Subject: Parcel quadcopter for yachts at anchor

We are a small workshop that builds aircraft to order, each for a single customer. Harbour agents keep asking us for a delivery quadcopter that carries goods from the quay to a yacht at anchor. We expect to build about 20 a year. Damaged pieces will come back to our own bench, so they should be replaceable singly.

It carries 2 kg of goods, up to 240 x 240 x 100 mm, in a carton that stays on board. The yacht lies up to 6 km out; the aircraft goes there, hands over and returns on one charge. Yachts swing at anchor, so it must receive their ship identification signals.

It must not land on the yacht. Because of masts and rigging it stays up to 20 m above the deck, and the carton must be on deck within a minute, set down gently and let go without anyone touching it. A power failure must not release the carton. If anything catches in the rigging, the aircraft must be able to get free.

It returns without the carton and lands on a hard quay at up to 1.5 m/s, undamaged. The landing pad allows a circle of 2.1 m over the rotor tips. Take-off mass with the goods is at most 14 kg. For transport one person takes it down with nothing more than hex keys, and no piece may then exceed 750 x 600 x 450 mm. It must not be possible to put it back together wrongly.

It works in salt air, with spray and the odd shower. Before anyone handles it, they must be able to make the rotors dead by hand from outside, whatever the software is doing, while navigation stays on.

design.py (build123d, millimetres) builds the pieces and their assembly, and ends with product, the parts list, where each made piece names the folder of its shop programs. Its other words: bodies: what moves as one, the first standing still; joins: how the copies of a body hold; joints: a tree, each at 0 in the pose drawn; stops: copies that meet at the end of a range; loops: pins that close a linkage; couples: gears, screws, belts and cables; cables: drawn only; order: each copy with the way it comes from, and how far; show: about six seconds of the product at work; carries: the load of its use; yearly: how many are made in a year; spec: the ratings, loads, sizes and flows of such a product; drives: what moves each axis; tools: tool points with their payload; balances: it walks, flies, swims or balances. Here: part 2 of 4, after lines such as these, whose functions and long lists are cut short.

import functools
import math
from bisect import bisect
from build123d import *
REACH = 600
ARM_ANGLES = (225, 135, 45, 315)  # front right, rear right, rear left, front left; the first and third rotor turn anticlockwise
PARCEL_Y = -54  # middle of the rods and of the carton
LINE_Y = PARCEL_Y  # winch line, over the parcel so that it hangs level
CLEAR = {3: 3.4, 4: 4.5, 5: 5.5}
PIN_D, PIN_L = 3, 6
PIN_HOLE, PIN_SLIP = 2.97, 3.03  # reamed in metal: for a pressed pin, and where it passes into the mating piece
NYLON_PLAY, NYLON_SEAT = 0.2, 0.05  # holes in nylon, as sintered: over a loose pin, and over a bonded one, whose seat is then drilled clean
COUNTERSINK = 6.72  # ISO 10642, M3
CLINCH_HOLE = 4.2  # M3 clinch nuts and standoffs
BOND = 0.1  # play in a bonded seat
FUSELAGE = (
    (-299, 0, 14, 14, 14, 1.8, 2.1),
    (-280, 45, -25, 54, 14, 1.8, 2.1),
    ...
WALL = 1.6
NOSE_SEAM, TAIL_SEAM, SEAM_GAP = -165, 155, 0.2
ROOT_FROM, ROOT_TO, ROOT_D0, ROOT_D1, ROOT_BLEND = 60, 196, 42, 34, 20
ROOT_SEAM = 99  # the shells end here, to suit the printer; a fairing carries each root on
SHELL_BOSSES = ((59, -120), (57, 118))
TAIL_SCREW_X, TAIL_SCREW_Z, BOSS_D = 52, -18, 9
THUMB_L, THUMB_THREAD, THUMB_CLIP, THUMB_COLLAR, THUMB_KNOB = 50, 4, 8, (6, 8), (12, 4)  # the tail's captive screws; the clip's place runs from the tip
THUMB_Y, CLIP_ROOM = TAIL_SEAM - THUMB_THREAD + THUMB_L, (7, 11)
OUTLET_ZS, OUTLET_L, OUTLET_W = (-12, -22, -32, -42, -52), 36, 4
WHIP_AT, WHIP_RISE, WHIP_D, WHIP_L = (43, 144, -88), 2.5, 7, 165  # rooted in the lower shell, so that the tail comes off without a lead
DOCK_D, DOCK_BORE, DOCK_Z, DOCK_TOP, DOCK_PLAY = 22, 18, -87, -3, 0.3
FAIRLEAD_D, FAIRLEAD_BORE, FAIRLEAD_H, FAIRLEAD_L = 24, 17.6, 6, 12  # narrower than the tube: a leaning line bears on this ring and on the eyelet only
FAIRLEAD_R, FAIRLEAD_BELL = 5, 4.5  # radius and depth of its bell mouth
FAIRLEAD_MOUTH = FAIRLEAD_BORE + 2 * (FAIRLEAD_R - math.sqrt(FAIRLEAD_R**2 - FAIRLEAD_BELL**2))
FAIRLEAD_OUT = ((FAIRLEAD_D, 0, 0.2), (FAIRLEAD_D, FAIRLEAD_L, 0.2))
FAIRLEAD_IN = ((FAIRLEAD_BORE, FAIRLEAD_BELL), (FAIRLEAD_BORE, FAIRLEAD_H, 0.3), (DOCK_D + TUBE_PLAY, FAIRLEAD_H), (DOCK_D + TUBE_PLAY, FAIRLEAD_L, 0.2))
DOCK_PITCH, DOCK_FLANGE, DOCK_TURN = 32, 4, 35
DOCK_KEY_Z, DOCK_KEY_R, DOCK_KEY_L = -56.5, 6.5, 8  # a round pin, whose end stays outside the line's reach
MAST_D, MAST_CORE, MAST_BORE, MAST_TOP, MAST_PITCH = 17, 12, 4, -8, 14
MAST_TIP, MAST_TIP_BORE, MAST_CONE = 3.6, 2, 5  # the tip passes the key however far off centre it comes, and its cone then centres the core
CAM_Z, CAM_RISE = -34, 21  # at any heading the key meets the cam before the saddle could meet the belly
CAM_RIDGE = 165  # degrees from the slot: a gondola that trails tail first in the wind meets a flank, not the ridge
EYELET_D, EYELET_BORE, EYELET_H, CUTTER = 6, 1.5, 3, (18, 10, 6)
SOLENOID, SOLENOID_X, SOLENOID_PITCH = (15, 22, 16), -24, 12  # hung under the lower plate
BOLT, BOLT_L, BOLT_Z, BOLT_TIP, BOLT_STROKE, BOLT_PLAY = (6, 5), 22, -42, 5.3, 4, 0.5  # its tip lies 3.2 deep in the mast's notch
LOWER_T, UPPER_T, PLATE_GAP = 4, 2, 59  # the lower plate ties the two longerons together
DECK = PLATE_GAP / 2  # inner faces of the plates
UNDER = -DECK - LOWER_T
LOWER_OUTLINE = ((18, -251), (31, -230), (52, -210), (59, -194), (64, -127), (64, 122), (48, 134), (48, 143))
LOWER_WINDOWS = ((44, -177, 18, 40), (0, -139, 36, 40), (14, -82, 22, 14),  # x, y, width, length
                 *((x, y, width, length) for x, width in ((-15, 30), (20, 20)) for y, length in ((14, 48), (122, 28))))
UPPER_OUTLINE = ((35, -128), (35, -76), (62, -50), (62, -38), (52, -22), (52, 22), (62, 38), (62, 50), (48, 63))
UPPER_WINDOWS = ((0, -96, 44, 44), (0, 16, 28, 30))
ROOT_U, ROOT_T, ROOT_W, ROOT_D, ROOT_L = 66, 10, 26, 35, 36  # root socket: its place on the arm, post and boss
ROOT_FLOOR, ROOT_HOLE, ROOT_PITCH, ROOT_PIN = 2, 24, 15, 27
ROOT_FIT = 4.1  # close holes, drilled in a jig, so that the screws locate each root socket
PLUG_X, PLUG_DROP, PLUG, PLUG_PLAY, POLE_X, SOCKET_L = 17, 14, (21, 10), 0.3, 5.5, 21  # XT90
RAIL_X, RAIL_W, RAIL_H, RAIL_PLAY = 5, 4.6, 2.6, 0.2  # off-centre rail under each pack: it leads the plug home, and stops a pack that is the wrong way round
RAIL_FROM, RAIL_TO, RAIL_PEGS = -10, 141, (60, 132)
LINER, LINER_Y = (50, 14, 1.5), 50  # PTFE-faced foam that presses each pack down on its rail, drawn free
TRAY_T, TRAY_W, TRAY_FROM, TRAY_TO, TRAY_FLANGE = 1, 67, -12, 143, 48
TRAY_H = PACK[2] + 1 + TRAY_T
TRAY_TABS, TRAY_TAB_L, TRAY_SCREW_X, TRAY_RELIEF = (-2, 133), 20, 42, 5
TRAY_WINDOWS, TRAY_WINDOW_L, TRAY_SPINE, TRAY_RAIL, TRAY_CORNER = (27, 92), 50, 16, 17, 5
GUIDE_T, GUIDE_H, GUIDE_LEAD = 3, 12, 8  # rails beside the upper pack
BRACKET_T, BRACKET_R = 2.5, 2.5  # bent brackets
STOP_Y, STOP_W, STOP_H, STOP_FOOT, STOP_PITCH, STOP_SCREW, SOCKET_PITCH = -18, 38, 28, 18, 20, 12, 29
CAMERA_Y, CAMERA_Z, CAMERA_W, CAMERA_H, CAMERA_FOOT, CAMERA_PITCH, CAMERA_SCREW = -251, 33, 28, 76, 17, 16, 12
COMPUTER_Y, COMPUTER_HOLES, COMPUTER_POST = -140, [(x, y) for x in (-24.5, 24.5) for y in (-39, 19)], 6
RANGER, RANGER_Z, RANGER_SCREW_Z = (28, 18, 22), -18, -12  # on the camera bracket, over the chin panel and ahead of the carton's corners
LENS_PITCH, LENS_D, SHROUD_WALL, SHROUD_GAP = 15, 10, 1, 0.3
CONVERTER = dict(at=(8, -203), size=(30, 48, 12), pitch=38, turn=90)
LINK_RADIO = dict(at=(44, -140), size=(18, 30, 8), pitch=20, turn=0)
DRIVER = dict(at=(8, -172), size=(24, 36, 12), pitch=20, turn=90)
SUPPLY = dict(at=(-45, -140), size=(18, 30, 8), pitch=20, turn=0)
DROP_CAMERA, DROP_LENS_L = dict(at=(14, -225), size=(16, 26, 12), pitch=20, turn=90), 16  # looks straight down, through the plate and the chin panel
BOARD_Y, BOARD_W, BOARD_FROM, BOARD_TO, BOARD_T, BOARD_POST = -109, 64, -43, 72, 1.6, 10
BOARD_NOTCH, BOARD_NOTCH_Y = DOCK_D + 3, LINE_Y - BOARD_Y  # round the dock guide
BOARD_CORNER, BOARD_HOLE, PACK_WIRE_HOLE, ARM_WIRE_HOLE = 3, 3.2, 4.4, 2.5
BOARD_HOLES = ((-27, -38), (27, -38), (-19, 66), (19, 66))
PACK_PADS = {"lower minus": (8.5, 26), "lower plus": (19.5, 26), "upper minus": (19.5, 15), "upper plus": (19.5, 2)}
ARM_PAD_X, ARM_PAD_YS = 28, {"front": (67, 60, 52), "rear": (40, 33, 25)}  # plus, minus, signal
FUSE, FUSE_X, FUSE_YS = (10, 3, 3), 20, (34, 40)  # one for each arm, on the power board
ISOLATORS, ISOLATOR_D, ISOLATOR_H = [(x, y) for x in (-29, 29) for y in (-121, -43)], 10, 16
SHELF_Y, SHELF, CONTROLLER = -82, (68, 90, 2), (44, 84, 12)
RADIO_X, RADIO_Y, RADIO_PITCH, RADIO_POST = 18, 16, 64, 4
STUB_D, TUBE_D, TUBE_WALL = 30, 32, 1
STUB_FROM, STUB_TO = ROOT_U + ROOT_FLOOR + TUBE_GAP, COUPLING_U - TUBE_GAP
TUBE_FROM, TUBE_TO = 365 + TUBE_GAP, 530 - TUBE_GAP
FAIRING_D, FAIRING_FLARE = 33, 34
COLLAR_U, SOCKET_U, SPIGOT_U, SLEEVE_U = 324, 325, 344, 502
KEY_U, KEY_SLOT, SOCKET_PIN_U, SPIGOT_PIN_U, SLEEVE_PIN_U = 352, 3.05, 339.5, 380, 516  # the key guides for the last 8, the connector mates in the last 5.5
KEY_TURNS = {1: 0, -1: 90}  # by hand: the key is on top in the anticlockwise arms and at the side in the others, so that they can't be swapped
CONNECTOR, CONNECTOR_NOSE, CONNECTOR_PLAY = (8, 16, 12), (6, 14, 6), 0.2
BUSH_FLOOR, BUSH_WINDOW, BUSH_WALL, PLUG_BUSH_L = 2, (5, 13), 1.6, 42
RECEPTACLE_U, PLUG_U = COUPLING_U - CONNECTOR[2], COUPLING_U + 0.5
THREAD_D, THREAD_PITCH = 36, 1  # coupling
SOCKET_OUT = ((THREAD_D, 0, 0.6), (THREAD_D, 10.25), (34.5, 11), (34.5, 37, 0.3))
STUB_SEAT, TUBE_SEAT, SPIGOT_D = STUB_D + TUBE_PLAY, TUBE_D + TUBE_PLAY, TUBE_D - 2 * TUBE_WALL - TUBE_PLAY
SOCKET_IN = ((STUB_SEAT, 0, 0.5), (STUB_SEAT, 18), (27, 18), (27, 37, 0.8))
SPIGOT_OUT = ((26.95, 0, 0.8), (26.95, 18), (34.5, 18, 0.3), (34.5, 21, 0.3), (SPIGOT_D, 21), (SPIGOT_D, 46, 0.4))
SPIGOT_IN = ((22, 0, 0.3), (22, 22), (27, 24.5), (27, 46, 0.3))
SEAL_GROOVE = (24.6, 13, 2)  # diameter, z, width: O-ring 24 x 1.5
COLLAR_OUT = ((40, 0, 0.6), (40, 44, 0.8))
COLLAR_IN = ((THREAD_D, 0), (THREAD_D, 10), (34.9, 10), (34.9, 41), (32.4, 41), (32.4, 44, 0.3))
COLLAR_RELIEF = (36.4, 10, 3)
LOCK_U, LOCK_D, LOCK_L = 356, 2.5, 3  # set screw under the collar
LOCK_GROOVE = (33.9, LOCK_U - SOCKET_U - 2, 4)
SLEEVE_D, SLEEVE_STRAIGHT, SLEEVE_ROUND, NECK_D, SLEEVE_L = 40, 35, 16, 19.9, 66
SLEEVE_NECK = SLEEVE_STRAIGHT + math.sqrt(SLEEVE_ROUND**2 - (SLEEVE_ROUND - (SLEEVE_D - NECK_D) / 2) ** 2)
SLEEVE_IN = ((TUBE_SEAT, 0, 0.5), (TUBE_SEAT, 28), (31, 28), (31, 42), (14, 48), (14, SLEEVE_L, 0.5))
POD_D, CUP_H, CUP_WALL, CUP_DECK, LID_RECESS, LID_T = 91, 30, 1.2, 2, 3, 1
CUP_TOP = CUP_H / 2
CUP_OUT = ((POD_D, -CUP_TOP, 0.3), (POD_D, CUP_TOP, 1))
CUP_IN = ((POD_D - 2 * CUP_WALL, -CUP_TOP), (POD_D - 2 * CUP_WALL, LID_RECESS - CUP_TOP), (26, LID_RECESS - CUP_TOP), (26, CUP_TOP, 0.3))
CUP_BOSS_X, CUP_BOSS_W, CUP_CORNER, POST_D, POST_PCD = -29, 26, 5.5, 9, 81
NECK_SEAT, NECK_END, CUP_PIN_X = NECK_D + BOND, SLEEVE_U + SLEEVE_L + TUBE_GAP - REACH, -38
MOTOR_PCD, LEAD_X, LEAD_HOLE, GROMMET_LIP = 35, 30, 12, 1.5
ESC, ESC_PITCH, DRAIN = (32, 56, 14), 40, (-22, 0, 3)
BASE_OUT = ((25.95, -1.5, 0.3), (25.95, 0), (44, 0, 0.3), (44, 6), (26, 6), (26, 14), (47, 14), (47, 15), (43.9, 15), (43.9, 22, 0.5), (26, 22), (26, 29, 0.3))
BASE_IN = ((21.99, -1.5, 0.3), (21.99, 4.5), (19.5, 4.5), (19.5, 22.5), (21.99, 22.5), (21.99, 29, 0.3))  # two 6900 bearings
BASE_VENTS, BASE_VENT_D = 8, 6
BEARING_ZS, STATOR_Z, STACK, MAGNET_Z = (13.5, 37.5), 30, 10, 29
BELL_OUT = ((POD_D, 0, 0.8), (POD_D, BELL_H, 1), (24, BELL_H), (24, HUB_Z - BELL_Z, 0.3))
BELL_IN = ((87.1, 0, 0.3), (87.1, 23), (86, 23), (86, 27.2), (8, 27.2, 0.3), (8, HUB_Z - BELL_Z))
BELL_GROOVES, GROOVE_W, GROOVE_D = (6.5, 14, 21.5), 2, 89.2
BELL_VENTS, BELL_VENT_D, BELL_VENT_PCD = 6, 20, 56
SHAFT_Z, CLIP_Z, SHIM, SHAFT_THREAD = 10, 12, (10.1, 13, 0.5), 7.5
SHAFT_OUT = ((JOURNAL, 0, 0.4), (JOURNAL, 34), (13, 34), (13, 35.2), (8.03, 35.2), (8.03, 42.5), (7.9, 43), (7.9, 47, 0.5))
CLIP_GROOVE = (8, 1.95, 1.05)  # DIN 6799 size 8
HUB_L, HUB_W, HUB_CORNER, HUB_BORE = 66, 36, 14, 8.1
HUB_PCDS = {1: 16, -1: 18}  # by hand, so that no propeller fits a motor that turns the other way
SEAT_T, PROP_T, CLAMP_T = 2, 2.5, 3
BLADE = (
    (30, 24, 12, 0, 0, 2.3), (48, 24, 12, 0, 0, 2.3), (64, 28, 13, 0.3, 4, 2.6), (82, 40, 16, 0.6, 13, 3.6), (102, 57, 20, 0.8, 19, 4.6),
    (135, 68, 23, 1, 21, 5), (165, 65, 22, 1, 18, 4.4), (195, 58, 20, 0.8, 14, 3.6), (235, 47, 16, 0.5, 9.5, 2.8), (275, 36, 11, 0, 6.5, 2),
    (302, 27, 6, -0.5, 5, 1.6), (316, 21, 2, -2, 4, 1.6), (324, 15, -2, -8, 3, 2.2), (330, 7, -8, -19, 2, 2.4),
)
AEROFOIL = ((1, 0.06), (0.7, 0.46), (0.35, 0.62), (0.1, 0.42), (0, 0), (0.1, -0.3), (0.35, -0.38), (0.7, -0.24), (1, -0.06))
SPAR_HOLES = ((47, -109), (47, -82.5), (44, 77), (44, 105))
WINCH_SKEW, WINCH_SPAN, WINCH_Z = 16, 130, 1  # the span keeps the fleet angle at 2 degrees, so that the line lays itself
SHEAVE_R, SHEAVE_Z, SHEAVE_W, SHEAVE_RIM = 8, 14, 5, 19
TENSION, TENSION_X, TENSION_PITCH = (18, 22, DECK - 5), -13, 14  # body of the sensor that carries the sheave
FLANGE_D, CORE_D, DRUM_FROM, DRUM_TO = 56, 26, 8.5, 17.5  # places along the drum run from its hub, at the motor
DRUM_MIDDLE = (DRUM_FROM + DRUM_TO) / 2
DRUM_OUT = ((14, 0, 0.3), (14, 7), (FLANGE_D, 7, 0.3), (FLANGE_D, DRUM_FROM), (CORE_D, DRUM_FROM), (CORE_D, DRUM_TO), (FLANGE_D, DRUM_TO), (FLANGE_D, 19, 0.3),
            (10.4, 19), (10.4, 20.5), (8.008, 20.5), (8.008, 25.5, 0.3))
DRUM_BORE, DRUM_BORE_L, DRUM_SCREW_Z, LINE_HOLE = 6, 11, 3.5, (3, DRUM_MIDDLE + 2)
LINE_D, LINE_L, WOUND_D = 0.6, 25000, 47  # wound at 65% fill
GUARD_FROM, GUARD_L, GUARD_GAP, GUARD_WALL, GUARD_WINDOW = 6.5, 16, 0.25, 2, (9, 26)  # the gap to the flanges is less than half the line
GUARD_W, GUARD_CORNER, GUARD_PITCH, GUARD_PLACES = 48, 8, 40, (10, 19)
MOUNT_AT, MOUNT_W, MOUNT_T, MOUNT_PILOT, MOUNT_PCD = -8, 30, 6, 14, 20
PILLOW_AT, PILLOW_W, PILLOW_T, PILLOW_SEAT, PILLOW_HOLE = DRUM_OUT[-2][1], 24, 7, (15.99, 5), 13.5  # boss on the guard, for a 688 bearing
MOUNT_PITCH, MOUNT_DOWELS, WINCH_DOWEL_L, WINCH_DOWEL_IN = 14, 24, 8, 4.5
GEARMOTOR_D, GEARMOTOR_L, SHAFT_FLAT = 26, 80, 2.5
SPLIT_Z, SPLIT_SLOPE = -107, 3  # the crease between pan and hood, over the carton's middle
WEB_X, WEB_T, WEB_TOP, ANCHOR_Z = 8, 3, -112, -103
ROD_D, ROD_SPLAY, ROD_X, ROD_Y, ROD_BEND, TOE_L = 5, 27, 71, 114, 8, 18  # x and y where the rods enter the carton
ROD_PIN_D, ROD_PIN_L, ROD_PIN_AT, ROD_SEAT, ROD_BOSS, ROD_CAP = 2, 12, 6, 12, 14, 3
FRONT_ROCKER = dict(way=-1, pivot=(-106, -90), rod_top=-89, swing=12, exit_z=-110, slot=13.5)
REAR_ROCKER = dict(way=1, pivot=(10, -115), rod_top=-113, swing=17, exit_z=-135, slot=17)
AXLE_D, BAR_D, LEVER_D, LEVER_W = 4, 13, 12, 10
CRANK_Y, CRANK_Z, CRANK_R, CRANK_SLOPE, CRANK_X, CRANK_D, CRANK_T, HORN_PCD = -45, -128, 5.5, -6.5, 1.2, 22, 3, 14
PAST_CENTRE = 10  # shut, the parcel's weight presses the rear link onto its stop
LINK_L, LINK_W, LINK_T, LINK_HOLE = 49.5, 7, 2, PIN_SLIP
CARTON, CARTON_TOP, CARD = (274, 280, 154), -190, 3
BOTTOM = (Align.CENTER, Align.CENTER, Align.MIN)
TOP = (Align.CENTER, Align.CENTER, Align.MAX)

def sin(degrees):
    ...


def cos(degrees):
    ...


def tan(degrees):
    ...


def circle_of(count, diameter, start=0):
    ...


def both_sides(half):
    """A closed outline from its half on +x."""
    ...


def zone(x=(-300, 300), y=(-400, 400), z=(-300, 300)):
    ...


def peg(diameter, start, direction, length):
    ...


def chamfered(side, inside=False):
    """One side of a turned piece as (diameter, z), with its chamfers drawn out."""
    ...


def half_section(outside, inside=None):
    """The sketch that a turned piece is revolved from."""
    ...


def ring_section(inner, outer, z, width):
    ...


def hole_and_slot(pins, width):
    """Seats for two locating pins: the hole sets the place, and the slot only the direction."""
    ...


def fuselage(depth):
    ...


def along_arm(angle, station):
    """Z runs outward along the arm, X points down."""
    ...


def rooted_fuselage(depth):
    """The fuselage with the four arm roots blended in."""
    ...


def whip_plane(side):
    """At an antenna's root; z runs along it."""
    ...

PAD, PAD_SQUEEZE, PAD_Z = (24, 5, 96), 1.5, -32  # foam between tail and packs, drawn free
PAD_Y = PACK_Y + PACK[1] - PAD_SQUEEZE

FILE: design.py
def make_tail():
    """The battery hatch, which comes off by hand and carries no lead: its pad presses both packs onto their sockets, and its slots let the cooling air out."""
    with BuildPart() as part:
        add(fuselage(0))
        add(zone(y=(TAIL_SEAM + SEAM_GAP, 400)), mode=Mode.INTERSECT)
        add(fuselage(WALL), mode=Mode.SUBTRACT)
        with BuildPart(mode=Mode.PRIVATE) as fittings:
            add(zone((-PAD[0] / 2, PAD[0] / 2), (PAD_Y + PAD[1], PAD_Y + PAD[1] + WALL)))
            add(zone((-WALL / 2, WALL / 2), (PAD_Y + PAD[1], PAD_Y + PAD[1] + 12)))
        add(fittings.part & fuselage(WALL / 2))
        # notches that slide along the antennas
        add([peg(WHIP_D + 1.5, whip.origin, whip.z_dir, WHIP_L) for whip in (whip_plane(1), whip_plane(-1))], mode=Mode.SUBTRACT)
        # bosses for the thumb screws; each screw's clip runs in a pocket that is open inward
        for side in (-1, 1):
            start = Vector(side * TAIL_SCREW_X, TAIL_SEAM + SEAM_GAP, TAIL_SCREW_Z)
            add(peg(BOSS_D + 2, start, (0, 1, 0), THUMB_Y - start.Y))
            add([peg(CLEAR[3], start, (0, 1, 0), THUMB_L), peg(THUMB_COLLAR[0] + 1, (start.X, THUMB_Y, start.Z), (0, 1, 0), THUMB_COLLAR[1])], mode=Mode.SUBTRACT)
            with BuildSketch(Plane(start, x_dir=(-side, 0, 0), z_dir=(0, 1, 0))):
                SlotCenterPoint((BOSS_D / 2, 0), (0, 0), CLIP_ROOM[0])
            extrude(amount=CLIP_ROOM[1], mode=Mode.SUBTRACT)
        with BuildSketch(Plane.XZ.offset(-FUSELAGE[-3][0])):
            with Locations(*((0, z) for z in OUTLET_ZS)):
                SlotOverall(OUTLET_L, OUTLET_W)
        extrude(amount=-50, mode=Mode.SUBTRACT)
    return part.part


def make_pack_pad():
    with BuildPart() as part:
        with BuildSketch():
            RectangleRounded(PAD[0], PAD[2], 3)
        extrude(amount=PAD[1])
    return part.part


def make_pack_liner():
    with BuildPart() as part:
        with BuildSketch():
            RectangleRounded(*LINER[:2], 3)
        extrude(amount=LINER[2])
    return part.part


def make_root_fairing(angle, side):
    """Carries the root of the left arm at that angle on from the shells to the collar."""
    arm, end = along_arm(angle, 0), SOCKET_U - BOND
    with BuildPart() as part:
        add(rooted_fuselage(0))
        add(zone((ROOT_SEAM, 300), sorted((0, 400 * sin(angle)))), mode=Mode.INTERSECT)
        with BuildSketch(Plane(arm.origin, x_dir=-arm.y_dir, z_dir=-arm.x_dir)):
            with BuildLine():
                flare = TangentArc((FAIRING_D / 2, ROOT_TO + FAIRING_FLARE), (ROOT_D1 / 2, ROOT_TO), tangent=(0, -1))
                Polyline(flare @ 1, (0, ROOT_TO), (0, end), (FAIRING_D / 2, end), flare @ 0)
            make_face()
        revolve(axis=Axis(arm.origin, arm.z_dir))
        add(peg(STUB_D + 4 * BOND, arm.origin, arm.z_dir, SOCKET_U), mode=Mode.SUBTRACT)
        if side < 0:
            mirror(about=Plane.YZ, mode=Mode.REPLACE)
    return part.part


def make_front_left_fairing():
    return make_root_fairing(ARM_ANGLES[3], 1)


def make_front_right_fairing():
    return make_root_fairing(ARM_ANGLES[3], -1)


def make_rear_left_fairing():
    return make_root_fairing(ARM_ANGLES[2], 1)


def make_rear_right_fairing():
    return make_root_fairing(ARM_ANGLES[2], -1)


# ---- Frame
ROOT_SCREWS = [tuple(along_arm(angle, ROOT_U + ROOT_T / 2).from_local_coords((0, way * ROOT_PITCH / 2, 0)))[:2] for angle in ARM_ANGLES for way in (-1, 1)]
SPAR_SCREWS = [(side * x, y) for side in (1, -1) for x, y in SPAR_HOLES]
SHELL_SCREWS = [(side * x, y) for x, y in SHELL_BOSSES for side in (-1, 1)]
TRAY_SCREWS = [(side * TRAY_SCREW_X, y) for y in TRAY_TABS for side in (-1, 1)]
STOP_SCREWS = [(PLUG_X + way * STOP_PITCH / 2, STOP_Y - STOP_SCREW) for way in (-1, 1)]
REEVING = Plane((0, LINE_Y, 0), x_dir=(cos(WINCH_SKEW), -sin(WINCH_SKEW), 0), z_dir=(0, 0, 1))  # the line lies in its y-z plane; x points to the motor


def reeved(x, y, z=0):
    return REEVING.from_local_coords((x, y, z))


def along_drum(place):
    """Z runs along the drum's axis, away from the motor; y points up, x ahead."""
    return Plane(reeved(DRUM_MIDDLE - place, -SHEAVE_R - WINCH_SPAN, WINCH_Z), x_dir=-REEVING.y_dir, z_dir=-REEVING.x_dir)


def under_drum(places):
    return [tuple(along_drum(place).from_local_coords((ahead, 0, 0)))[:2] for ahead, place in places]


def unit_screws(*units):
    return [(unit["at"][0] + x, unit["at"][1] + y) for unit in units for x, y in circle_of(2, unit["pitch"], unit["turn"] + 90)]


# holes in the feet of the gearmotor's mount and of the drum guard: ahead of the drum's axis, and along it
MOUNT_FOOT = {kind: [(way * pitch / 2, MOUNT_AT + MOUNT_T / 2) for way in (-1, 1)] for kind, pitch in (("screws", MOUNT_PITCH), ("dowels", MOUNT_DOWELS))}
GUARD_FOOT = {kind: [(way * hand * GUARD_PITCH / 2, place) for way, place in zip((1, -1), GUARD_PLACES)] for kind, hand in (("screws", 1), ("dowels", -1))}
WINCH_SCREWS, WINCH_DOWELS = (under_drum(MOUNT_FOOT[kind] + GUARD_FOOT[kind]) for kind in ("screws", "dowels"))
TENSION_SCREWS = [tuple(reeved(TENSION_X, way * TENSION_PITCH / 2 - SHEAVE_R))[:2] for way in (-1, 1)]
DOCK_SCREWS = [(x, LINE_Y + y) for x, y in circle_of(2, DOCK_PITCH, DOCK_TURN + 90)]
SOLENOID_SCREWS = [(SOLENOID_X + way * SOLENOID_PITCH / 2, LINE_Y) for way in (-1, 1)]
RAIL_HOLES = [(RAIL_X, y) for y in RAIL_PEGS]
DOWEL_PAIRS = (WINCH_DOWELS[:2], WINCH_DOWELS[2:])  # gearmotor mount, drum guard
CAMERA_SCREWS = [(way * CAMERA_PITCH / 2, CAMERA_Y + CAMERA_SCREW) for way in (-1, 1)]
HUNG_SCREWS, STOOD_SCREWS = unit_screws(CONVERTER, LINK_RADIO), unit_screws(DRIVER, SUPPLY, DROP_CAMERA)
COMPUTER_POSTS = [(x, COMPUTER_Y + y) for x, y in COMPUTER_HOLES]
BOARD_POSTS = [(x, BOARD_Y + y) for x, y in BOARD_HOLES]
RADIO_POSTS = [(side * RADIO_X, RADIO_Y + way * RADIO_PITCH / 2) for side in (-1, 1) for way in (-1, 1)]
LOWER_HOLES = {
    ROOT_FIT: ROOT_SCREWS,
    CLEAR[5]: SPAR_SCREWS,
    CLEAR[3]: SHELL_SCREWS + TRAY_SCREWS + STOP_SCREWS + WINCH_SCREWS + SOLENOID_SCREWS + CAMERA_SCREWS + HUNG_SCREWS + STOOD_SCREWS,
    3: COMPUTER_POSTS + BOARD_POSTS + DOCK_SCREWS,  # tapped M3
    LENS_D + 1: [DROP_CAMERA["at"]],
    DOCK_D + 2 * DOCK_PLAY: [(0, LINE_Y)],
}
UPPER_HOLES = {ROOT_FIT: ROOT_SCREWS, CLEAR[3]: STOP_SCREWS + ISOLATORS + TENSION_SCREWS, CLINCH_HOLE: RADIO_POSTS}


def rail_seats():
    return hole_and_slot(RAIL_HOLES, PIN_D + NYLON_PLAY)


def make_plate(outline, windows, holes, thickness, seats=()):
    with BuildPart() as part:
        with BuildSketch() as plan:
            Polygon(*both_sides(outline), align=None)
            fillet(plan.vertices(), 4)
            for x, y, width, length in windows:
                with Locations((x, y)):
                    RectangleRounded(width, length, 5, mode=Mode.SUBTRACT)
            for diameter, places in holes.items():
                with Locations(*places):
                    Circle(diameter / 2, mode=Mode.SUBTRACT)
            for seat in seats:
                add(seat, mode=Mode.SUBTRACT)
        extrude(amount=thickness)
    return part.part


def make_lower_plate():
    return make_plate(LOWER_OUTLINE, LOWER_WINDOWS, LOWER_HOLES, LOWER_T, [rail_seats(), *(hole_and_slot(pair, PIN_SLIP) for pair in DOWEL_PAIRS)])


def make_upper_plate():
    return make_plate(UPPER_OUTLINE, UPPER_WINDOWS, UPPER_HOLES, UPPER_T)


def make_avionics_shelf():
    with BuildPart() as part:
        with BuildSketch():
            RectangleRounded(*SHELF[:2], 5)
            RectangleRounded(24, 56, 5, mode=Mode.SUBTRACT)
            with Locations(*((x, y - SHELF_Y) for x, y in ISOLATORS)):
                Circle(CLEAR[3] / 2, mode=Mode.SUBTRACT)
        extrude(amount=SHELF[2])
    return part.part


ROOT_TAPS = [((end * DECK, way * ROOT_PITCH / 2, ROOT_T / 2), (-end, 0, 0)) for end in (-1, 1) for way in (-1, 1)]
ROOT_THREAD = 9


def make_root_socket():
    """A post between the two plates, with the socket for a stub tube."""
    with BuildPart() as part:
        with BuildSketch() as post:
            Rectangle(PLATE_GAP, ROOT_W)
            Circle(ROOT_D / 2)
            fillet([v for v in post.vertices() if abs(v.X) < DECK - 1], 6)
        extrude(amount=ROOT_T)
        Cylinder(ROOT_D / 2, ROOT_L, align=BOTTOM)
        with Locations((0, 0, ROOT_L)):
            CounterBoreHole(ROOT_HOLE / 2, STUB_SEAT / 2, ROOT_L - ROOT_FLOOR)
        chamfer(part.edges().group_by(Axis.Z)[-1].sort_by(SortBy.RADIUS)[0], 0.5)
        add([peg(4, mouth, way, ROOT_THREAD + 2) for mouth, way in ROOT_TAPS], mode=Mode.SUBTRACT)
        add(peg(PIN_HOLE, (0, 0, ROOT_PIN), (-1, 0, 0), ROOT_D), mode=Mode.SUBTRACT)
    return part.part


def make_pack_tray():
    inner, outer = TRAY_W / 2, TRAY_W / 2 + TRAY_T
    half = ((inner, TRAY_T - TRAY_H), (inner, 0), (TRAY_FLANGE, 0), (TRAY_FLANGE, -TRAY_T), (outer, -TRAY_T), (outer, -TRAY_H))
    with BuildPart() as part:
        with BuildSketch(Plane.XZ.offset(-TRAY_FROM)) as hat:
            Polygon(*both_sides(half), align=None)
            for corners, radius in (((half[0], half[4]), TRAY_T), ((half[1], half[5]), 2 * TRAY_T)):
                fillet([v for v in hat.vertices() if (round(abs(v.X), 2), round(v.Y, 2)) in corners], radius)
        extrude(amount=TRAY_FROM - TRAY_TO)
        add(zone(y=(TRAY_TABS[0] + TRAY_TAB_L / 2, TRAY_TABS[1] - TRAY_TAB_L / 2), z=(-TRAY_RELIEF, 1)), mode=Mode.SUBTRACT)
        # windows run round the lower bends, and leave a spine and two rails
        with BuildSketch(Plane.XY.offset(-TRAY_H)):
            with Locations(*((side * (TRAY_SPINE + TRAY_W) / 2, y) for y in TRAY_WINDOWS for side in (-1, 1))):
                RectangleRounded(TRAY_W, TRAY_WINDOW_L, TRAY_CORNER)
        extrude(amount=TRAY_CORNER, mode=Mode.SUBTRACT)
        with BuildSketch(Plane.YZ.offset(inner), Plane.YZ.offset(-outer)):
            with Locations(*((y, -TRAY_RAIL) for y in TRAY_WINDOWS)):
                RectangleRounded(TRAY_WINDOW_L, TRAY_H, TRAY_CORNER, align=(Align.CENTER, Align.MAX))
        extrude(amount=TRAY_T, mode=Mode.SUBTRACT)
        with Locations(*TRAY_SCREWS):
            Hole(CLINCH_HOLE / 2, TRAY_T)
        extrude(Plane.XY.offset(-TRAY_H) * rail_seats(), amount=TRAY_T, dir=(0, 0, 1), mode=Mode.SUBTRACT)
    return part.part


def make_pack_rail():
    """Bonded to the floor of a bay, on two pegs; its rear end tapers to find the pack's groove."""
    with BuildPart() as part:
        with BuildSketch():
            Polygon(*both_sides(((RAIL_W / 2, RAIL_FROM), (RAIL_W / 2, RAIL_TO - 6), (1, RAIL_TO))), align=None)
        extrude(amount=RAIL_H)
        add([peg(PIN_D, (0, y, 0), (0, 0, -1), TRAY_T) for y in RAIL_PEGS])
    return part.part


GUIDE_Y = sum(TRAY_TABS) / 2


def make_pack_guide():
    """Leads the upper pack onto its rail; the tray's screws pass through its lugs."""
    face, half = TRAY_W / 2 - TRAY_SCREW_X, (TRAY_TO - TRAY_FROM) / 2
    lugs = [(0, y - GUIDE_Y) for y in TRAY_TABS]
    with BuildPart() as part:
        with BuildSketch():
            Polygon((face, GUIDE_LEAD - half), (face + GUIDE_T - 1, -half), (face + GUIDE_T, -half), (face + GUIDE_T, half), (face + GUIDE_T - 1, half), (face, half - GUIDE_LEAD), align=None)
        extrude(amount=GUIDE_H)
        with BuildSketch():
            with Locations(*((x - 1.5, y) for x, y in lugs)):
                RectangleRounded(11, TRAY_TAB_L - 4, 1)
            with Locations(*lugs):
                Circle(CLEAR[3] / 2, mode=Mode.SUBTRACT)
        extrude(amount=GUIDE_T)
    return part.part


def make_angle(width, foot, height, nuts, holes, window=None):
    """A bent angle: the foot lies on z = 0 and runs to +y, the upright stands on y = 0."""
    with BuildPart() as part:
        with BuildSketch(Plane.YZ) as section:
            Polygon((0, 0), (foot, 0), (foot, BRACKET_T), (BRACKET_T, BRACKET_T), (BRACKET_T, height), (0, height), align=None)
            fillet(section.vertices().sort_by_distance((BRACKET_T, BRACKET_T, 0))[0], BRACKET_R)
            fillet(section.vertices().sort_by_distance((0, 0, 0))[0], BRACKET_R + BRACKET_T)
        extrude(amount=width / 2, both=True)
        add([peg(CLINCH_HOLE, (x, y, 0), (0, 0, 1), BRACKET_T) for x, y in nuts], mode=Mode.SUBTRACT)
        with BuildSketch(Plane.XZ):
            with Locations(*holes):
                Circle(CLEAR[3] / 2)
            with Locations((0, window[0])):
                RectangleRounded(*window[1:], 2)
        extrude(amount=-BRACKET_T, mode=Mode.SUBTRACT)
    return part.part


PACK_STOP = dict(width=STOP_W, foot=STOP_FOOT, height=STOP_H, nuts=[(way * STOP_PITCH / 2, STOP_SCREW) for way in (-1, 1)],
                 holes=[(way * SOCKET_PITCH / 2, PLUG_DROP + 1) for way in (-1, 1)], window=(PLUG_DROP + 1, PLUG[0] + 0.5, PLUG[1] + 0.5))
CAMERA_BRACKET = dict(width=CAMERA_W, foot=CAMERA_FOOT, height=CAMERA_H, nuts=[(way * CAMERA_PITCH / 2, CAMERA_SCREW) for way in (-1, 1)],
                      holes=[(way * CAMERA_PITCH / 2, z + DECK) for way in (-1, 1) for z in (CAMERA_Z + 6, RANGER_SCREW_Z)], window=(CAMERA_Z + DECK - 20, 14, 40))


def make_pack_stop():
    return make_angle(**PACK_STOP)


def make_camera_bracket():
    return make_angle(**CAMERA_BRACKET)


def make_power_board():
    with BuildPart() as part:
        with BuildSketch():
            with Locations((0, (BOARD_FROM + BOARD_TO) / 2)):
                RectangleRounded(BOARD_W, BOARD_TO - BOARD_FROM, BOARD_CORNER)
            SlotCenterPoint((0, BOARD_TO), (0, BOARD_NOTCH_Y), BOARD_NOTCH, mode=Mode.SUBTRACT)
            with Locations(*BOARD_HOLES):
                Circle(BOARD_HOLE / 2, mode=Mode.SUBTRACT)
            with Locations(*PACK_PADS.values()):
                Circle(PACK_WIRE_HOLE / 2, mode=Mode.SUBTRACT)
            with Locations(*((side * ARM_PAD_X, y) for side in (-1, 1) for ys in ARM_PAD_YS.values() for y in ys[:2])):
                Circle(ARM_WIRE_HOLE / 2, mode=Mode.SUBTRACT)
        extrude(amount=BOARD_T)
    return part.part


def make_arm_fuse():
    with BuildPart() as part:
        Box(*FUSE, align=BOTTOM)
    return part.part


# ---- Arms; each piece lies along z, and its x points down
STUB_PINS = (ROOT_U + ROOT_PIN - STUB_FROM, SOCKET_PIN_U - STUB_FROM)
TUBE_PINS = (SPIGOT_PIN_U - TUBE_FROM, SLEEVE_PIN_U - TUBE_FROM)


def make_tube(diameter, length, pins, way):
    with BuildPart() as part:
        with BuildSketch():
            Circle(diameter / 2)
            Circle(diameter / 2 - TUBE_WALL, mode=Mode.SUBTRACT)
        extrude(amount=length)
        add([peg(PIN_SLIP, (0, 0, z), (way, 0, 0), diameter) for z in pins], mode=Mode.SUBTRACT)
    return part.part


def make_stub_tube():
    return make_tube(STUB_D, STUB_TO - STUB_FROM, STUB_PINS, -1)


def make_arm_tube():
    return make_tube(TUBE_D, TUBE_TO - TUBE_FROM, TUBE_PINS, 1)


def key_way(hand):
    """From the arm's axis toward its key."""
    return Vector(-cos(KEY_TURNS[hand]), -sin(KEY_TURNS[hand]), 0)


def make_socket(hand):
    root, z, width = LOCK_GROOVE
    with BuildPart() as part:
        revolve(half_section(SOCKET_OUT, SOCKET_IN), Axis.Z)
        revolve(ring_section(root, THREAD_D, z, width), Axis.Z, mode=Mode.SUBTRACT)
        add([peg(PIN_HOLE, (0, 0, u - SOCKET_U), way, THREAD_D) for u, way in ((SOCKET_PIN_U, (-1, 0, 0)), (KEY_U, key_way(hand)))], mode=Mode.SUBTRACT)
    return part.part


def make_arm_socket():
    return make_socket(1)


def make_clockwise_arm_socket():
    return make_socket(-1)

def make_spigot(hand):
    root, z, width = SEAL_GROOVE
    with BuildPart() as part:
        revolve(half_section(SPIGOT_OUT, SPIGOT_IN), Axis.Z)
        revolve(ring_section(root, THREAD_D, z, width), Axis.Z, mode=Mode.SUBTRACT)
        # the key slot keeps the motor upright
        with BuildSketch(Plane((0, 0, 0), x_dir=(0, 0, 1), z_dir=key_way(hand))):
            SlotCenterToCenter(2 * (KEY_U - SPIGOT_U + 0.5), KEY_SLOT)
        extrude(amount=THREAD_D, mode=Mode.SUBTRACT)
        add(peg(PIN_HOLE, (0, 0, SPIGOT_PIN_U - SPIGOT_U), (1, 0, 0), THREAD_D), mode=Mode.SUBTRACT)
    return part.part


def make_arm_spigot():
    return make_spigot(1)


def make_clockwise_arm_spigot():
    return make_spigot(-1)


def make_collar():
    relief, z, width = COLLAR_RELIEF
    with BuildPart() as part:
        revolve(half_section(COLLAR_OUT, COLLAR_IN), Axis.Z)
        revolve(ring_section(STUB_D, relief, z, width), Axis.Z, mode=Mode.SUBTRACT)
        add(peg(LOCK_D, (0, 0, LOCK_U - COLLAR_U), (1, 0, 0), THREAD_D), mode=Mode.SUBTRACT)
    return part.part


def make_end_sleeve():
    outer, neck = SLEEVE_D / 2, NECK_D / 2
    with BuildPart() as part:
        with BuildSketch(Plane.XZ):
            with BuildLine():
                nose = TangentArc((outer, SLEEVE_STRAIGHT), (neck, SLEEVE_NECK), tangent=(0, 1))
                bore = [(d / 2, z) for d, z in chamfered(SLEEVE_IN, True)]
                Polyline(nose @ 1, (neck, SLEEVE_L - 0.5), (neck - 0.5, SLEEVE_L), *bore[::-1], (outer - 0.8, 0), (outer, 0.8), nose @ 0)
            make_face()
        revolve(axis=Axis.Z)
        add(peg(PIN_HOLE, (0, 0, SLEEVE_PIN_U - SLEEVE_U), (1, 0, 0), SLEEVE_D), mode=Mode.SUBTRACT)
        add(peg(PIN_SLIP, (0, 0, REACH + CUP_PIN_X - SLEEVE_U), (-1, 0, 0), SLEEVE_D), mode=Mode.SUBTRACT)
    return part.part


# ---- Motor pods
LID_SCREWS = circle_of(4, POST_PCD, 45)
MOTOR_SCREWS = circle_of(4, MOTOR_PCD, 45)
HUB_SCREWS = {hand: circle_of(4, pcd, 45) for hand, pcd in HUB_PCDS.items()}
ESC_SCREWS = [(0, way * ESC_PITCH / 2) for way in (-1, 1)]
LID_Z, LID_D, LID_THREAD = LID_RECESS - CUP_TOP, POD_D - 2 * CUP_WALL - 0.4, 7


def cup_pocket():
    """The room for the speed controller, between the neck's boss and the lid's four posts."""
    with BuildSketch() as pocket:
        Circle(POD_D / 2 - CUP_WALL)
        with Locations((CUP_BOSS_X - POD_D / 2, 0)):
            Rectangle(POD_D, CUP_BOSS_W, mode=Mode.SUBTRACT)
        with Locations(*LID_SCREWS):
            Circle(POST_D / 2, mode=Mode.SUBTRACT)
        offset(amount=-CUP_CORNER)
        offset(amount=CUP_CORNER)
    return pocket.sketch


def make_motor_cup():
    with BuildPart() as part:
        revolve(half_section(CUP_OUT, CUP_IN), Axis.Z)
        extrude(Plane.XY.offset(LID_Z) * cup_pocket(), amount=CUP_TOP - CUP_DECK - LID_Z, dir=(0, 0, 1), mode=Mode.SUBTRACT)
        add([peg(NECK_SEAT, (NECK_END, 0, 0), (-1, 0, 0), 20), peg(SLEEVE_IN[-1][0], (CUP_BOSS_X + 1, 0, 0), (-1, 0, 0), 10)], mode=Mode.SUBTRACT)
        add([peg(3, (x, y, LID_Z), (0, 0, 1), LID_THREAD + 1.5) for x, y in LID_SCREWS], mode=Mode.SUBTRACT)
        with BuildSketch(Plane.XY.offset(CUP_TOP)):
            with Locations(*MOTOR_SCREWS):
                Circle(CLEAR[4] / 2)
            with Locations((LEAD_X, 0)):
                Circle(LEAD_HOLE / 2)
            with Locations((CUP_PIN_X, 0)):
                Circle(PIN_HOLE / 2)
        extrude(amount=-CUP_TOP, mode=Mode.SUBTRACT)
    return part.part


def make_cup_lid():
    with BuildPart() as part:
        with BuildSketch():
            Circle(LID_D / 2)
            with Locations(*LID_SCREWS, *ESC_SCREWS):
                Circle(CLEAR[3] / 2, mode=Mode.SUBTRACT)
            with Locations(DRAIN[:2]):
                Circle(DRAIN[2] / 2, mode=Mode.SUBTRACT)
        extrude(amount=LID_T)
    return part.part


def make_motor_base():
    with BuildPart() as part:
        revolve(half_section(BASE_OUT, BASE_IN), Axis.Z)
        add([peg(4, (x, y, 0), (0, 0, 1), BASE_OUT[3][1]) for x, y in MOTOR_SCREWS], mode=Mode.SUBTRACT)
        add([peg(BASE_VENT_D, (x, y, BASE_OUT[5][1]), (0, 0, 1), 10) for x, y in circle_of(BASE_VENTS, MOTOR_PCD)], mode=Mode.SUBTRACT)
    return part.part


def make_bell(hand):
    with BuildPart() as part:
        revolve(half_section(BELL_OUT, BELL_IN), Axis.Z)
        for z in BELL_GROOVES:
            revolve(ring_section(GROOVE_D, POD_D + 1, z - GROOVE_W / 2, GROOVE_W), Axis.Z, mode=Mode.SUBTRACT)
        with PolarLocations(BELL_VENT_PCD / 2, BELL_VENTS):
            Hole(BELL_VENT_D / 2)
        with Locations(*HUB_SCREWS[hand]):
            Hole(1.5)
    return part.part


def make_motor_bell():
    return make_bell(1)


def make_clockwise_motor_bell():
    return make_bell(-1)


def make_motor_shaft():
    root, z, width = CLIP_GROOVE
    with BuildPart() as part:
        revolve(half_section(SHAFT_OUT), Axis.Z)
        revolve(ring_section(root, 11, z, width), Axis.Z, mode=Mode.SUBTRACT)
        # a screw through the hub clamp ties the rotor to the shaft, beside the press fit
        add(peg(3, (0, 0, SHAFT_OUT[-1][1]), (0, 0, -1), SHAFT_THREAD + 1.5), mode=Mode.SUBTRACT)
    return part.part


def hub_sketch(hand, bore):
    with BuildSketch() as hub:
        RectangleRounded(HUB_L, HUB_W, HUB_CORNER)
        with Locations(*HUB_SCREWS[hand]):
            Circle(CLEAR[3] / 2, mode=Mode.SUBTRACT)
        if bore:
            Circle(HUB_BORE / 2, mode=Mode.SUBTRACT)
    return hub.sketch


def make_seat(hand):
    with BuildPart() as part:
        extrude(hub_sketch(hand, True), amount=SEAT_T)
    return part.part


def make_hub_seat():
    return make_seat(1)


def make_clockwise_hub_seat():
    return make_seat(-1)


def make_clamp(hand):
    with BuildPart() as part:
        extrude(hub_sketch(hand, False), amount=CLAMP_T)
        with Locations(*((x, y, CLAMP_T) for x, y in ((0, 0), *HUB_SCREWS[hand]))):
            CounterSinkHole(CLEAR[3] / 2, COUNTERSINK / 2, counter_sink_angle=90)
    return part.part


def make_hub_clamp():
    return make_clamp(1)


def make_clockwise_hub_clamp():
    return make_clamp(-1)


def make_propeller(hand):
    """Two blades, 660 across; hand 1 turns anticlockwise."""
    sections = []
    for radius, chord, lead, height, pitch, thickness in BLADE:
        points = [Vector(radius, hand * (lead - s * chord * cos(pitch) - t * thickness * sin(pitch)), PROP_T / 2 + height - s * chord * sin(pitch) + (t - 0.12) * thickness * cos(pitch)) for s, t in AEROFOIL]
        sections.append(Wire([Edge.make_spline(points, parameters=list(range(len(points)))), Edge.make_line(points[-1], points[0])]))
    with BuildPart() as part:
        extrude(hub_sketch(hand, True), amount=PROP_T)
        with PolarLocations(0, 2):
            add(Solid.make_loft(sections))
    return part.part


def make_stator():
    """80 x 10 with 36 wound teeth."""
    with BuildPart() as part:
        with BuildSketch():
            Circle(27)
            with PolarLocations(33, 36):
                Rectangle(13, 2)
            with PolarLocations(39.3, 36):
                Rectangle(1.2, 5.4)
            Circle(22, mode=Mode.SUBTRACT)
        extrude(amount=STACK)
        with BuildSketch(Plane.XY.offset(-2.5)):
            with PolarLocations(33, 36):
                Rectangle(10, 4.4)
        extrude(amount=STACK + 5)
    return part.part


def make_magnet_ring():
    with BuildPart() as part:
        with BuildSketch():
            Circle(43.5)
            Circle(42.3, mode=Mode.SUBTRACT)
            with PolarLocations(41.5, 42):
                Rectangle(2, 4.8)
        extrude(amount=STACK + 2)
    return part.part


def connector_bush(bore, mouth):
    """Centres one half of the arm's connector in a tube, against a floor; its z runs in from the mouth."""
    with BuildPart() as bush:
        with BuildSketch(mouth):
            Circle(bore / 2 - BOND)
            RectangleRounded(*BUSH_WINDOW, 1, mode=Mode.SUBTRACT)
        extrude(amount=CONNECTOR[2] + BUSH_FLOOR)
        with BuildSketch(mouth):
            Rectangle(*(size + 2 * BOND for size in CONNECTOR[:2]))
        extrude(amount=CONNECTOR[2], mode=Mode.SUBTRACT)
        chamfer(bush.edges().filter_by(GeomType.CIRCLE).sort_by_distance(mouth.origin + (bore, 0, 0))[0], 0.5)
    return bush.part


def make_receptacle_bush():
    """The socket's cross pin sets its depth and angle."""
    with BuildPart() as part:
        add(connector_bush(STUB_D - 2 * TUBE_WALL - 2 * BOND, Plane((0, 0, CONNECTOR[2]), x_dir=(1, 0, 0), z_dir=(0, 0, -1))))
        add(peg(PIN_D + NYLON_PLAY, (-10.5, 0, SOCKET_PIN_U - RECEPTACLE_U), (-1, 0, 0), 5), mode=Mode.SUBTRACT)
    return part.part


def make_plug_bush():
    """The spigot's cross pin sets its depth and angle; its sleeve keeps the wires off that pin."""
    outside, pin = SPIGOT_IN[0][0] - 2 * BOND, (0, 0, SPIGOT_PIN_U - PLUG_U)
    with BuildPart() as part:
        add(peg(BOSS_D - 1, pin, (1, 0, 0), THREAD_D))
        Cylinder(SPIGOT_IN[-1][0] / 2 - BOND, PLUG_BUSH_L, align=BOTTOM, mode=Mode.INTERSECT)
        add(peg(outside, (0, 0, CONNECTOR[2] + BUSH_FLOOR), (0, 0, 1), PLUG_BUSH_L - CONNECTOR[2] - BUSH_FLOOR))
        add([peg(outside - 2 * BUSH_WALL, (0, 0, 0), (0, 0, 1), PLUG_BUSH_L), peg(PIN_D + NYLON_PLAY, pin, (1, 0, 0), THREAD_D)], mode=Mode.SUBTRACT)
        add(connector_bush(SPIGOT_IN[0][0], Plane.XY))
    return part.part


def make_arm_receptacle():
    with BuildPart() as part:
        Box(*CONNECTOR, align=BOTTOM)
        with Locations((0, 0, CONNECTOR[2])):
            Box(*(size + 2 * CONNECTOR_PLAY for size in CONNECTOR_NOSE[:2]), CONNECTOR_NOSE[2], align=TOP, mode=Mode.SUBTRACT)
    return part.part


def make_arm_plug():
    with BuildPart() as part:
        Box(*CONNECTOR, align=BOTTOM)
        Box(*CONNECTOR_NOSE, align=TOP)
        chamfer(part.edges().group_by(Axis.Z)[0], 1)
    return part.part


# ---- Winch
def make_winch_drum():
    with BuildPart() as part:
        revolve(half_section(DRUM_OUT), Axis.Z)
        add([peg(DRUM_BORE, (0, 0, 0), (0, 0, 1), DRUM_BORE_L), peg(3, (0, 0, DRUM_SCREW_Z), (1, 0, 0), 10)], mode=Mode.SUBTRACT)
        add(peg(LINE_HOLE[0], (-CORE_D, 0, LINE_HOLE[1]), (1, 0, 0), 2 * CORE_D), mode=Mode.SUBTRACT)
    return part.part


BLOCK_H, BLOCK_THREAD = WINCH_Z + DECK, 7
GEARMOTOR_SCREWS = circle_of(4, MOUNT_PCD, 45)
GUARD_BORE, GUARD_DEPTH = FLANGE_D + 2 * GUARD_GAP, PILLOW_AT - GUARD_FROM


def foot_mouths(foot, kind, start):
    """The holes in a foot, in the piece that starts at that place along the drum."""
    return [(ahead, -BLOCK_H, place - start) for ahead, place in foot[kind]]


def winch_block(diameter, width, thickness, foot, start):
    """A pedestal round the drum's axis; its foot, on -y, is dowelled and screwed to the lower plate."""
    with BuildPart() as block:
        with BuildSketch():
            Circle(diameter / 2)
            Rectangle(width, BLOCK_H, align=(Align.CENTER, Align.MAX))
        extrude(amount=thickness)
        for kind, hole, depth in (("screws", 3, BLOCK_THREAD + 1.5), ("dowels", PIN_HOLE, WINCH_DOWEL_IN + 2)):
            add([peg(hole, mouth, (0, 1, 0), depth) for mouth in foot_mouths(foot, kind, start)], mode=Mode.SUBTRACT)
    return block.part


def make_gearmotor_mount():
    with BuildPart() as part:
        add(winch_block(MOUNT_W, MOUNT_W, MOUNT_T, MOUNT_FOOT, MOUNT_AT))
        Hole(MOUNT_PILOT / 2)
        with Locations(*GEARMOTOR_SCREWS):
            Hole(CLEAR[3] / 2)
    return part.part


def guard_window():
    """Seen from the sheave: up, and along the drum."""
    with BuildSketch() as window:
        with Locations((sum(GUARD_WINDOW) / 2, DRUM_MIDDLE - GUARD_FROM)):
            RectangleRounded(GUARD_WINDOW[1] - GUARD_WINDOW[0], DRUM_TO - DRUM_FROM, 3.2)
    return window.sketch


def make_drum_guard():
    """Closes round both flanges, so that slack turns stay on the drum. It carries the drum's bearing, whose seat is bored in line with it; the line leaves by a window."""
    with BuildPart() as part:
        add(winch_block(GUARD_BORE + 2 * GUARD_WALL, GUARD_W, GUARD_L, GUARD_FOOT, GUARD_FROM))
        fillet([edge for edge in part.edges().filter_by(Axis.Z) if -BLOCK_H + 1 < edge.center().Y < 0 and abs(abs(edge.center().X) - GUARD_W / 2) < BOND], GUARD_CORNER)
        Cylinder(PILLOW_W / 2, GUARD_DEPTH + PILLOW_T, align=BOTTOM)
        seat, floor = PILLOW_SEAT[0], GUARD_DEPTH + PILLOW_SEAT[1]
        bore = ((GUARD_BORE, 0, 0.3), (GUARD_BORE, GUARD_DEPTH), (seat, GUARD_DEPTH, 0.3), (seat, floor), (PILLOW_HOLE, floor), (PILLOW_HOLE, GUARD_DEPTH + PILLOW_T))
        revolve(half_section(chamfered(bore, True)), Axis.Z, mode=Mode.SUBTRACT)
        extrude(Plane.YZ * guard_window(), amount=-FLANGE_D, mode=Mode.SUBTRACT)
    return part.part


def make_gearmotor():
    with BuildPart() as part:
        Cylinder(GEARMOTOR_D / 2, GEARMOTOR_L, align=TOP)
        Cylinder(MOUNT_PILOT / 2 - 0.02, 2, align=BOTTOM)
        for z in (-28, -60):  # gearhead, motor, brake with encoder
            revolve(ring_section(GEARMOTOR_D - 1, GEARMOTOR_D + 1, z, 1), Axis.Z, mode=Mode.SUBTRACT)
        add([peg(DRUM_BORE + 0.05, (0, 0, 2), (0, 0, -1), 14), *(peg(3, (x, y, 0), (0, 0, -1), 6) for x, y in GEARMOTOR_SCREWS)], mode=Mode.SUBTRACT)
    return part.part


def make_gearmotor_shaft():
    with BuildPart() as part:
        add(peg(DRUM_BORE - 0.02, (0, 0, -12), (0, 0, 1), 30))
        add(zone((SHAFT_FLAT, 5), (-5, 5), (6, 20)), mode=Mode.SUBTRACT)
    return part.part


def make_tension_sensor():
    """Hangs under the upper plate, with the sheave's axle along x and a keeper over the line."""
    with BuildPart() as part:
        with Locations((TENSION_X, 0, DECK - SHEAVE_Z)):
            Box(*TENSION, align=TOP)
        with BuildSketch(Plane.YZ.offset(SHEAVE_W / 2)):
            Circle(SHEAVE_RIM / 2 + 1.5)
            Circle(SHEAVE_RIM / 2 + 0.3, mode=Mode.SUBTRACT)
            Rectangle(SHEAVE_RIM, SHEAVE_RIM, align=Align.MIN, mode=Mode.INTERSECT)
        extrude(amount=TENSION_X)
        add(peg(AXLE_D, (SHEAVE_W / 2, 0, 0), (-1, 0, 0), -TENSION_X))
        add([peg(3, (TENSION_X, y, DECK - SHEAVE_Z), (0, 0, -1), 5) for _, y in in_line(TENSION_PITCH)], mode=Mode.SUBTRACT)
    return part.part


def make_tension_sheave():
    half, root = SHEAVE_W / 2, 2 * SHEAVE_R - LINE_D
    with BuildPart() as part:
        revolve(half_section(((SHEAVE_RIM, -half), (SHEAVE_RIM, 0.7 - half), (root, -0.5), (root, 0.5), (SHEAVE_RIM, half - 0.7), (SHEAVE_RIM, half)),
                             ((AXLE_D + 0.05, -half), (AXLE_D + 0.05, half))), Axis.Z)
    return part.part


# ---- Dock; its pieces lie about the line, with the key and its slot on +x and the bolt on -y
BOLT_OUT = -SOLENOID_X - SOLENOID[1] / 2 - BOLT_TIP


def bolt_room(inner):
    """The bolt's way, from that radius outward."""
    return zone((-BOLT[0] / 2 - BOLT_PLAY, BOLT[0] / 2 + BOLT_PLAY), (-DOCK_D, -inner), (BOLT_Z - BOLT[1] / 2 - 2 * BOLT_PLAY, BOLT_Z + BOLT[1] / 2 + BOLT_PLAY))


def make_dock_guide():
    """Stands up through the lower plate from the belly's funnel; its cap carries the eyelet and the cutter."""
    mouth, cap = DOCK_Z + FAIRLEAD_H, DOCK_TOP - EYELET_H - 1
    with BuildPart() as part:
        with BuildSketch(Plane.XY.offset(UNDER)):
            SlotCenterToCenter(DOCK_PITCH, BOSS_D - 1, rotation=DOCK_TURN)
            with PolarLocations(DOCK_PITCH / 2, 2, DOCK_TURN):
                Circle(CLEAR[3] / 2, mode=Mode.SUBTRACT)
        extrude(amount=-DOCK_FLANGE)
        revolve(half_section(((DOCK_D, mouth, 0.3), (DOCK_D, DOCK_TOP, 0.5))), Axis.Z)
        add(peg(BOSS_D - 1, (0, 0, DOCK_KEY_Z), (1, 0, 0), DOCK_KEY_R + DOCK_KEY_L))
        revolve(half_section(((DOCK_BORE, mouth), (DOCK_BORE, cap - MAST_CONE), (MAST_BORE + 3, cap), (MAST_BORE, cap), (MAST_BORE, DOCK_TOP - EYELET_H),
                              (EYELET_D + 2 * BOND, DOCK_TOP - EYELET_H), (EYELET_D + 2 * BOND, DOCK_TOP))), Axis.Z, mode=Mode.SUBTRACT)
        add([peg(PIN_D + NYLON_SEAT, (0, 0, DOCK_KEY_Z), (1, 0, 0), DOCK_D), bolt_room(0)], mode=Mode.SUBTRACT)
    return part.part


def make_fairlead():
    """A polished bell mouth for the line and the mast; its skirt is bonded over the guide's end."""
    with BuildPart() as part:
        with BuildSketch(Plane.XZ):
            with BuildLine():
                bell = TangentArc((FAIRLEAD_BORE / 2, FAIRLEAD_BELL), (FAIRLEAD_MOUTH / 2, 0), tangent=(0, -1))
                Polyline(bell @ 1, *((d / 2, z) for d, z in chamfered(FAIRLEAD_OUT) + chamfered(FAIRLEAD_IN, True)[:0:-1]), bell @ 0)
            make_face()
        revolve(axis=Axis.Z)
    return part.part


def make_dock_mast():
    """Two helical flanks fall from a ridge to the slot, so that any heading is turned home. The line runs down its bore to the rear axle."""
    foot, slot, ridge = ANCHOR_Z + 5, PIN_D / 2 + DOCK_PLAY, CAM_Z + CAM_RISE
    with BuildPart() as part:
        revolve(half_section(((MAST_D, foot), (MAST_D, ridge - 1), (MAST_D - 2, ridge + 1))), Axis.Z)
        for turn, left in ((CAM_RIDGE, False), (360 - CAM_RIDGE, True)):
            with BuildLine() as flank:
                Helix(CAM_RISE * 360 / turn, CAM_RISE + 2, MAST_D / 2, center=(0, 0, CAM_Z), lefthand=left)
            with BuildSketch(Plane.XZ):
                with Locations((MAST_CORE / 2 - 1, CAM_Z)):
                    Rectangle(MAST_D / 2, CAM_RISE + 4, align=Align.MIN)
            sweep(path=flank.wire(), is_frenet=True, mode=Mode.SUBTRACT)
        add(zone((0, MAST_D), (-slot, slot), (DOCK_KEY_Z - PIN_D, CAM_Z + CAM_RISE / 2)), mode=Mode.SUBTRACT)
        revolve(half_section(((MAST_CORE, foot), (MAST_CORE, MAST_TOP - MAST_CONE), (MAST_TIP, MAST_TOP))), Axis.Z)
        add(bolt_room(BOLT_TIP - DOCK_PLAY), mode=Mode.SUBTRACT)
        with BuildSketch(Plane.XZ):
            SlotCenterPoint((MAST_PITCH / 2, ANCHOR_Z), (0, ANCHOR_Z), 9)
            with Locations((0, foot)):
                Rectangle(9, foot - ANCHOR_Z, align=(Align.CENTER, Align.MAX))
            with Locations((0, foot)):
                Rectangle(MAST_PITCH, foot - ANCHOR_Z, align=(Align.MIN, Align.MAX))
        extrude(amount=WEB_X - BOND, both=True)
        add([peg(AXLE_D + NYLON_PLAY, (x, -WEB_X, ANCHOR_Z), (0, 1, 0), 2 * WEB_X) for x in (0, MAST_PITCH)], mode=Mode.SUBTRACT)
        revolve(half_section(((MAST_BORE, ANCHOR_Z), (MAST_BORE, MAST_TOP - MAST_CONE), (MAST_TIP_BORE, MAST_TOP - 2), (MAST_TIP_BORE, MAST_TOP))), Axis.Z, mode=Mode.SUBTRACT)
        add(zone((-MAST_D, 5), (-3, 3), (ANCHOR_Z - 5, foot - 0.5)), mode=Mode.SUBTRACT)
    return part.part


def make_dock_solenoid():
    with BuildPart() as part:
        with Locations((0, SOLENOID_X, UNDER)):
            Box(*SOLENOID, align=TOP)
        with Locations((0, SOLENOID_X + SOLENOID[1] / 2, BOLT_Z)):
            Box(BOLT[0] + BOND, BOLT_L + BOLT_STROKE - BOLT_OUT, BOLT[1] + BOND, align=(Align.CENTER, Align.MAX, Align.CENTER), mode=Mode.SUBTRACT)
        add([peg(3, (0, x, UNDER), (0, 0, -1), 5) for x, _ in SOLENOID_SCREWS], mode=Mode.SUBTRACT)
    return part.part


def make_dock_bolt():
    """The rising mast pushes it back by its bevel; its flat top carries the gondola."""
    top, bottom = BOLT_Z + BOLT[1] / 2, BOLT_Z - BOLT[1] / 2
    with BuildPart() as part:
        with BuildSketch(Plane.YZ):
            Polygon((-BOLT_TIP, top), (-BOLT_TIP - BOLT_L, top), (-BOLT_TIP - BOLT_L, bottom), (-BOLT_TIP - BOLT_STROKE, bottom), (-BOLT_TIP, top - 0.5), align=None)
        extrude(amount=BOLT[0] / 2, both=True)
    return part.part


# ---- Gondola
SPLIT = Plane((0, PARCEL_Y, SPLIT_Z), x_dir=(1, 0, 0), z_dir=(0, sin(SPLIT_SLOPE), cos(SPLIT_SLOPE)))
TOE_Z = CARTON_TOP - CARD - ROD_D / 2 - 0.3  # the toes hang just free while the carton stands on the deck
ROCKERS = (FRONT_ROCKER, REAR_ROCKER)
AXLES = (FRONT_ROCKER["pivot"], REAR_ROCKER["pivot"], (LINE_Y, ANCHOR_Z), (LINE_Y - MAST_PITCH, ANCHOR_Z))  # the last two hold the mast; the line is tied to the third


def on_rod(rocker, side, z):
    run = (z - CARTON_TOP) * tan(ROD_SPLAY)
    return Vector(side * (ROD_X - run), PARCEL_Y + rocker["way"] * (ROD_Y - run), z)


def rod_plane(rocker, side):
    """At the rod's top: z runs down the rod, x lies toward its toe."""
    top = on_rod(rocker, side, rocker["rod_top"])
    down = (on_rod(rocker, side, TOE_Z) - top).normalized()
    toe = Vector(0, rocker["way"], 0)
    return Plane(top, x_dir=toe - down * toe.dot(down), z_dir=down)


def rod_pin_plane(rocker, side):
    """Where the cross pin meets the rod; z points out of its hole."""
    rod = rod_plane(rocker, side)
    return Plane(rod.from_local_coords((0, 0, ROD_PIN_AT)), z_dir=rod.y_dir * math.copysign(1, rod.y_dir.Z))


def rod_sizes(rocker):
    """Straight length, bend angle and straight toe."""
    plane = rod_plane(rocker, 1)
    angle = plane.z_dir.get_angle(Vector(0, rocker["way"], 0))
    corner = ROD_BEND * tan(angle / 2)
    return (on_rod(rocker, 1, TOE_Z) - plane.origin).length - corner, angle, TOE_L - corner


def make_rod(rocker):
    straight, angle, toe = rod_sizes(rocker)
    with BuildPart() as part:
        with BuildLine(Plane.XZ) as path:
            Line((0, 0), (0, straight))
            JernArc((0, straight), (0, 1), ROD_BEND, -angle)
            PolarLine((ROD_BEND * (1 - cos(angle)), straight + ROD_BEND * sin(angle)), toe, 90 - angle)
        with BuildSketch():
            Circle(ROD_D / 2)
        sweep(path=path.wire())
        add(peg(ROD_PIN_D + BOND, (0, -ROD_D, ROD_PIN_AT), (0, 1, 0), 2 * ROD_D), mode=Mode.SUBTRACT)
    return part.part


def make_front_rod():
    return make_rod(FRONT_ROCKER)


def make_rear_rod():
    return make_rod(REAR_ROCKER)


def from_crank(distance, slope):
    return CRANK_Y + distance * cos(slope), CRANK_Z + distance * sin(slope)


def crank_pin(rocker):
    return from_crank(rocker["way"] * CRANK_R, CRANK_SLOPE - PAST_CENTRE)


def lever_pin(rocker):
    return from_crank(rocker["way"] * (CRANK_R * cos(PAST_CENTRE) + math.sqrt(LINK_L**2 - (CRANK_R * sin(PAST_CENTRE)) ** 2)), CRANK_SLOPE)


def link_plane(rocker):
    """At the middle of a link: x runs toward its lever."""
    start, end = (Vector(-LINK_T / 2, *place(rocker)) for place in (crank_pin, lever_pin))
    return Plane((start + end) / 2, x_dir=end - start, z_dir=(1, 0, 0))
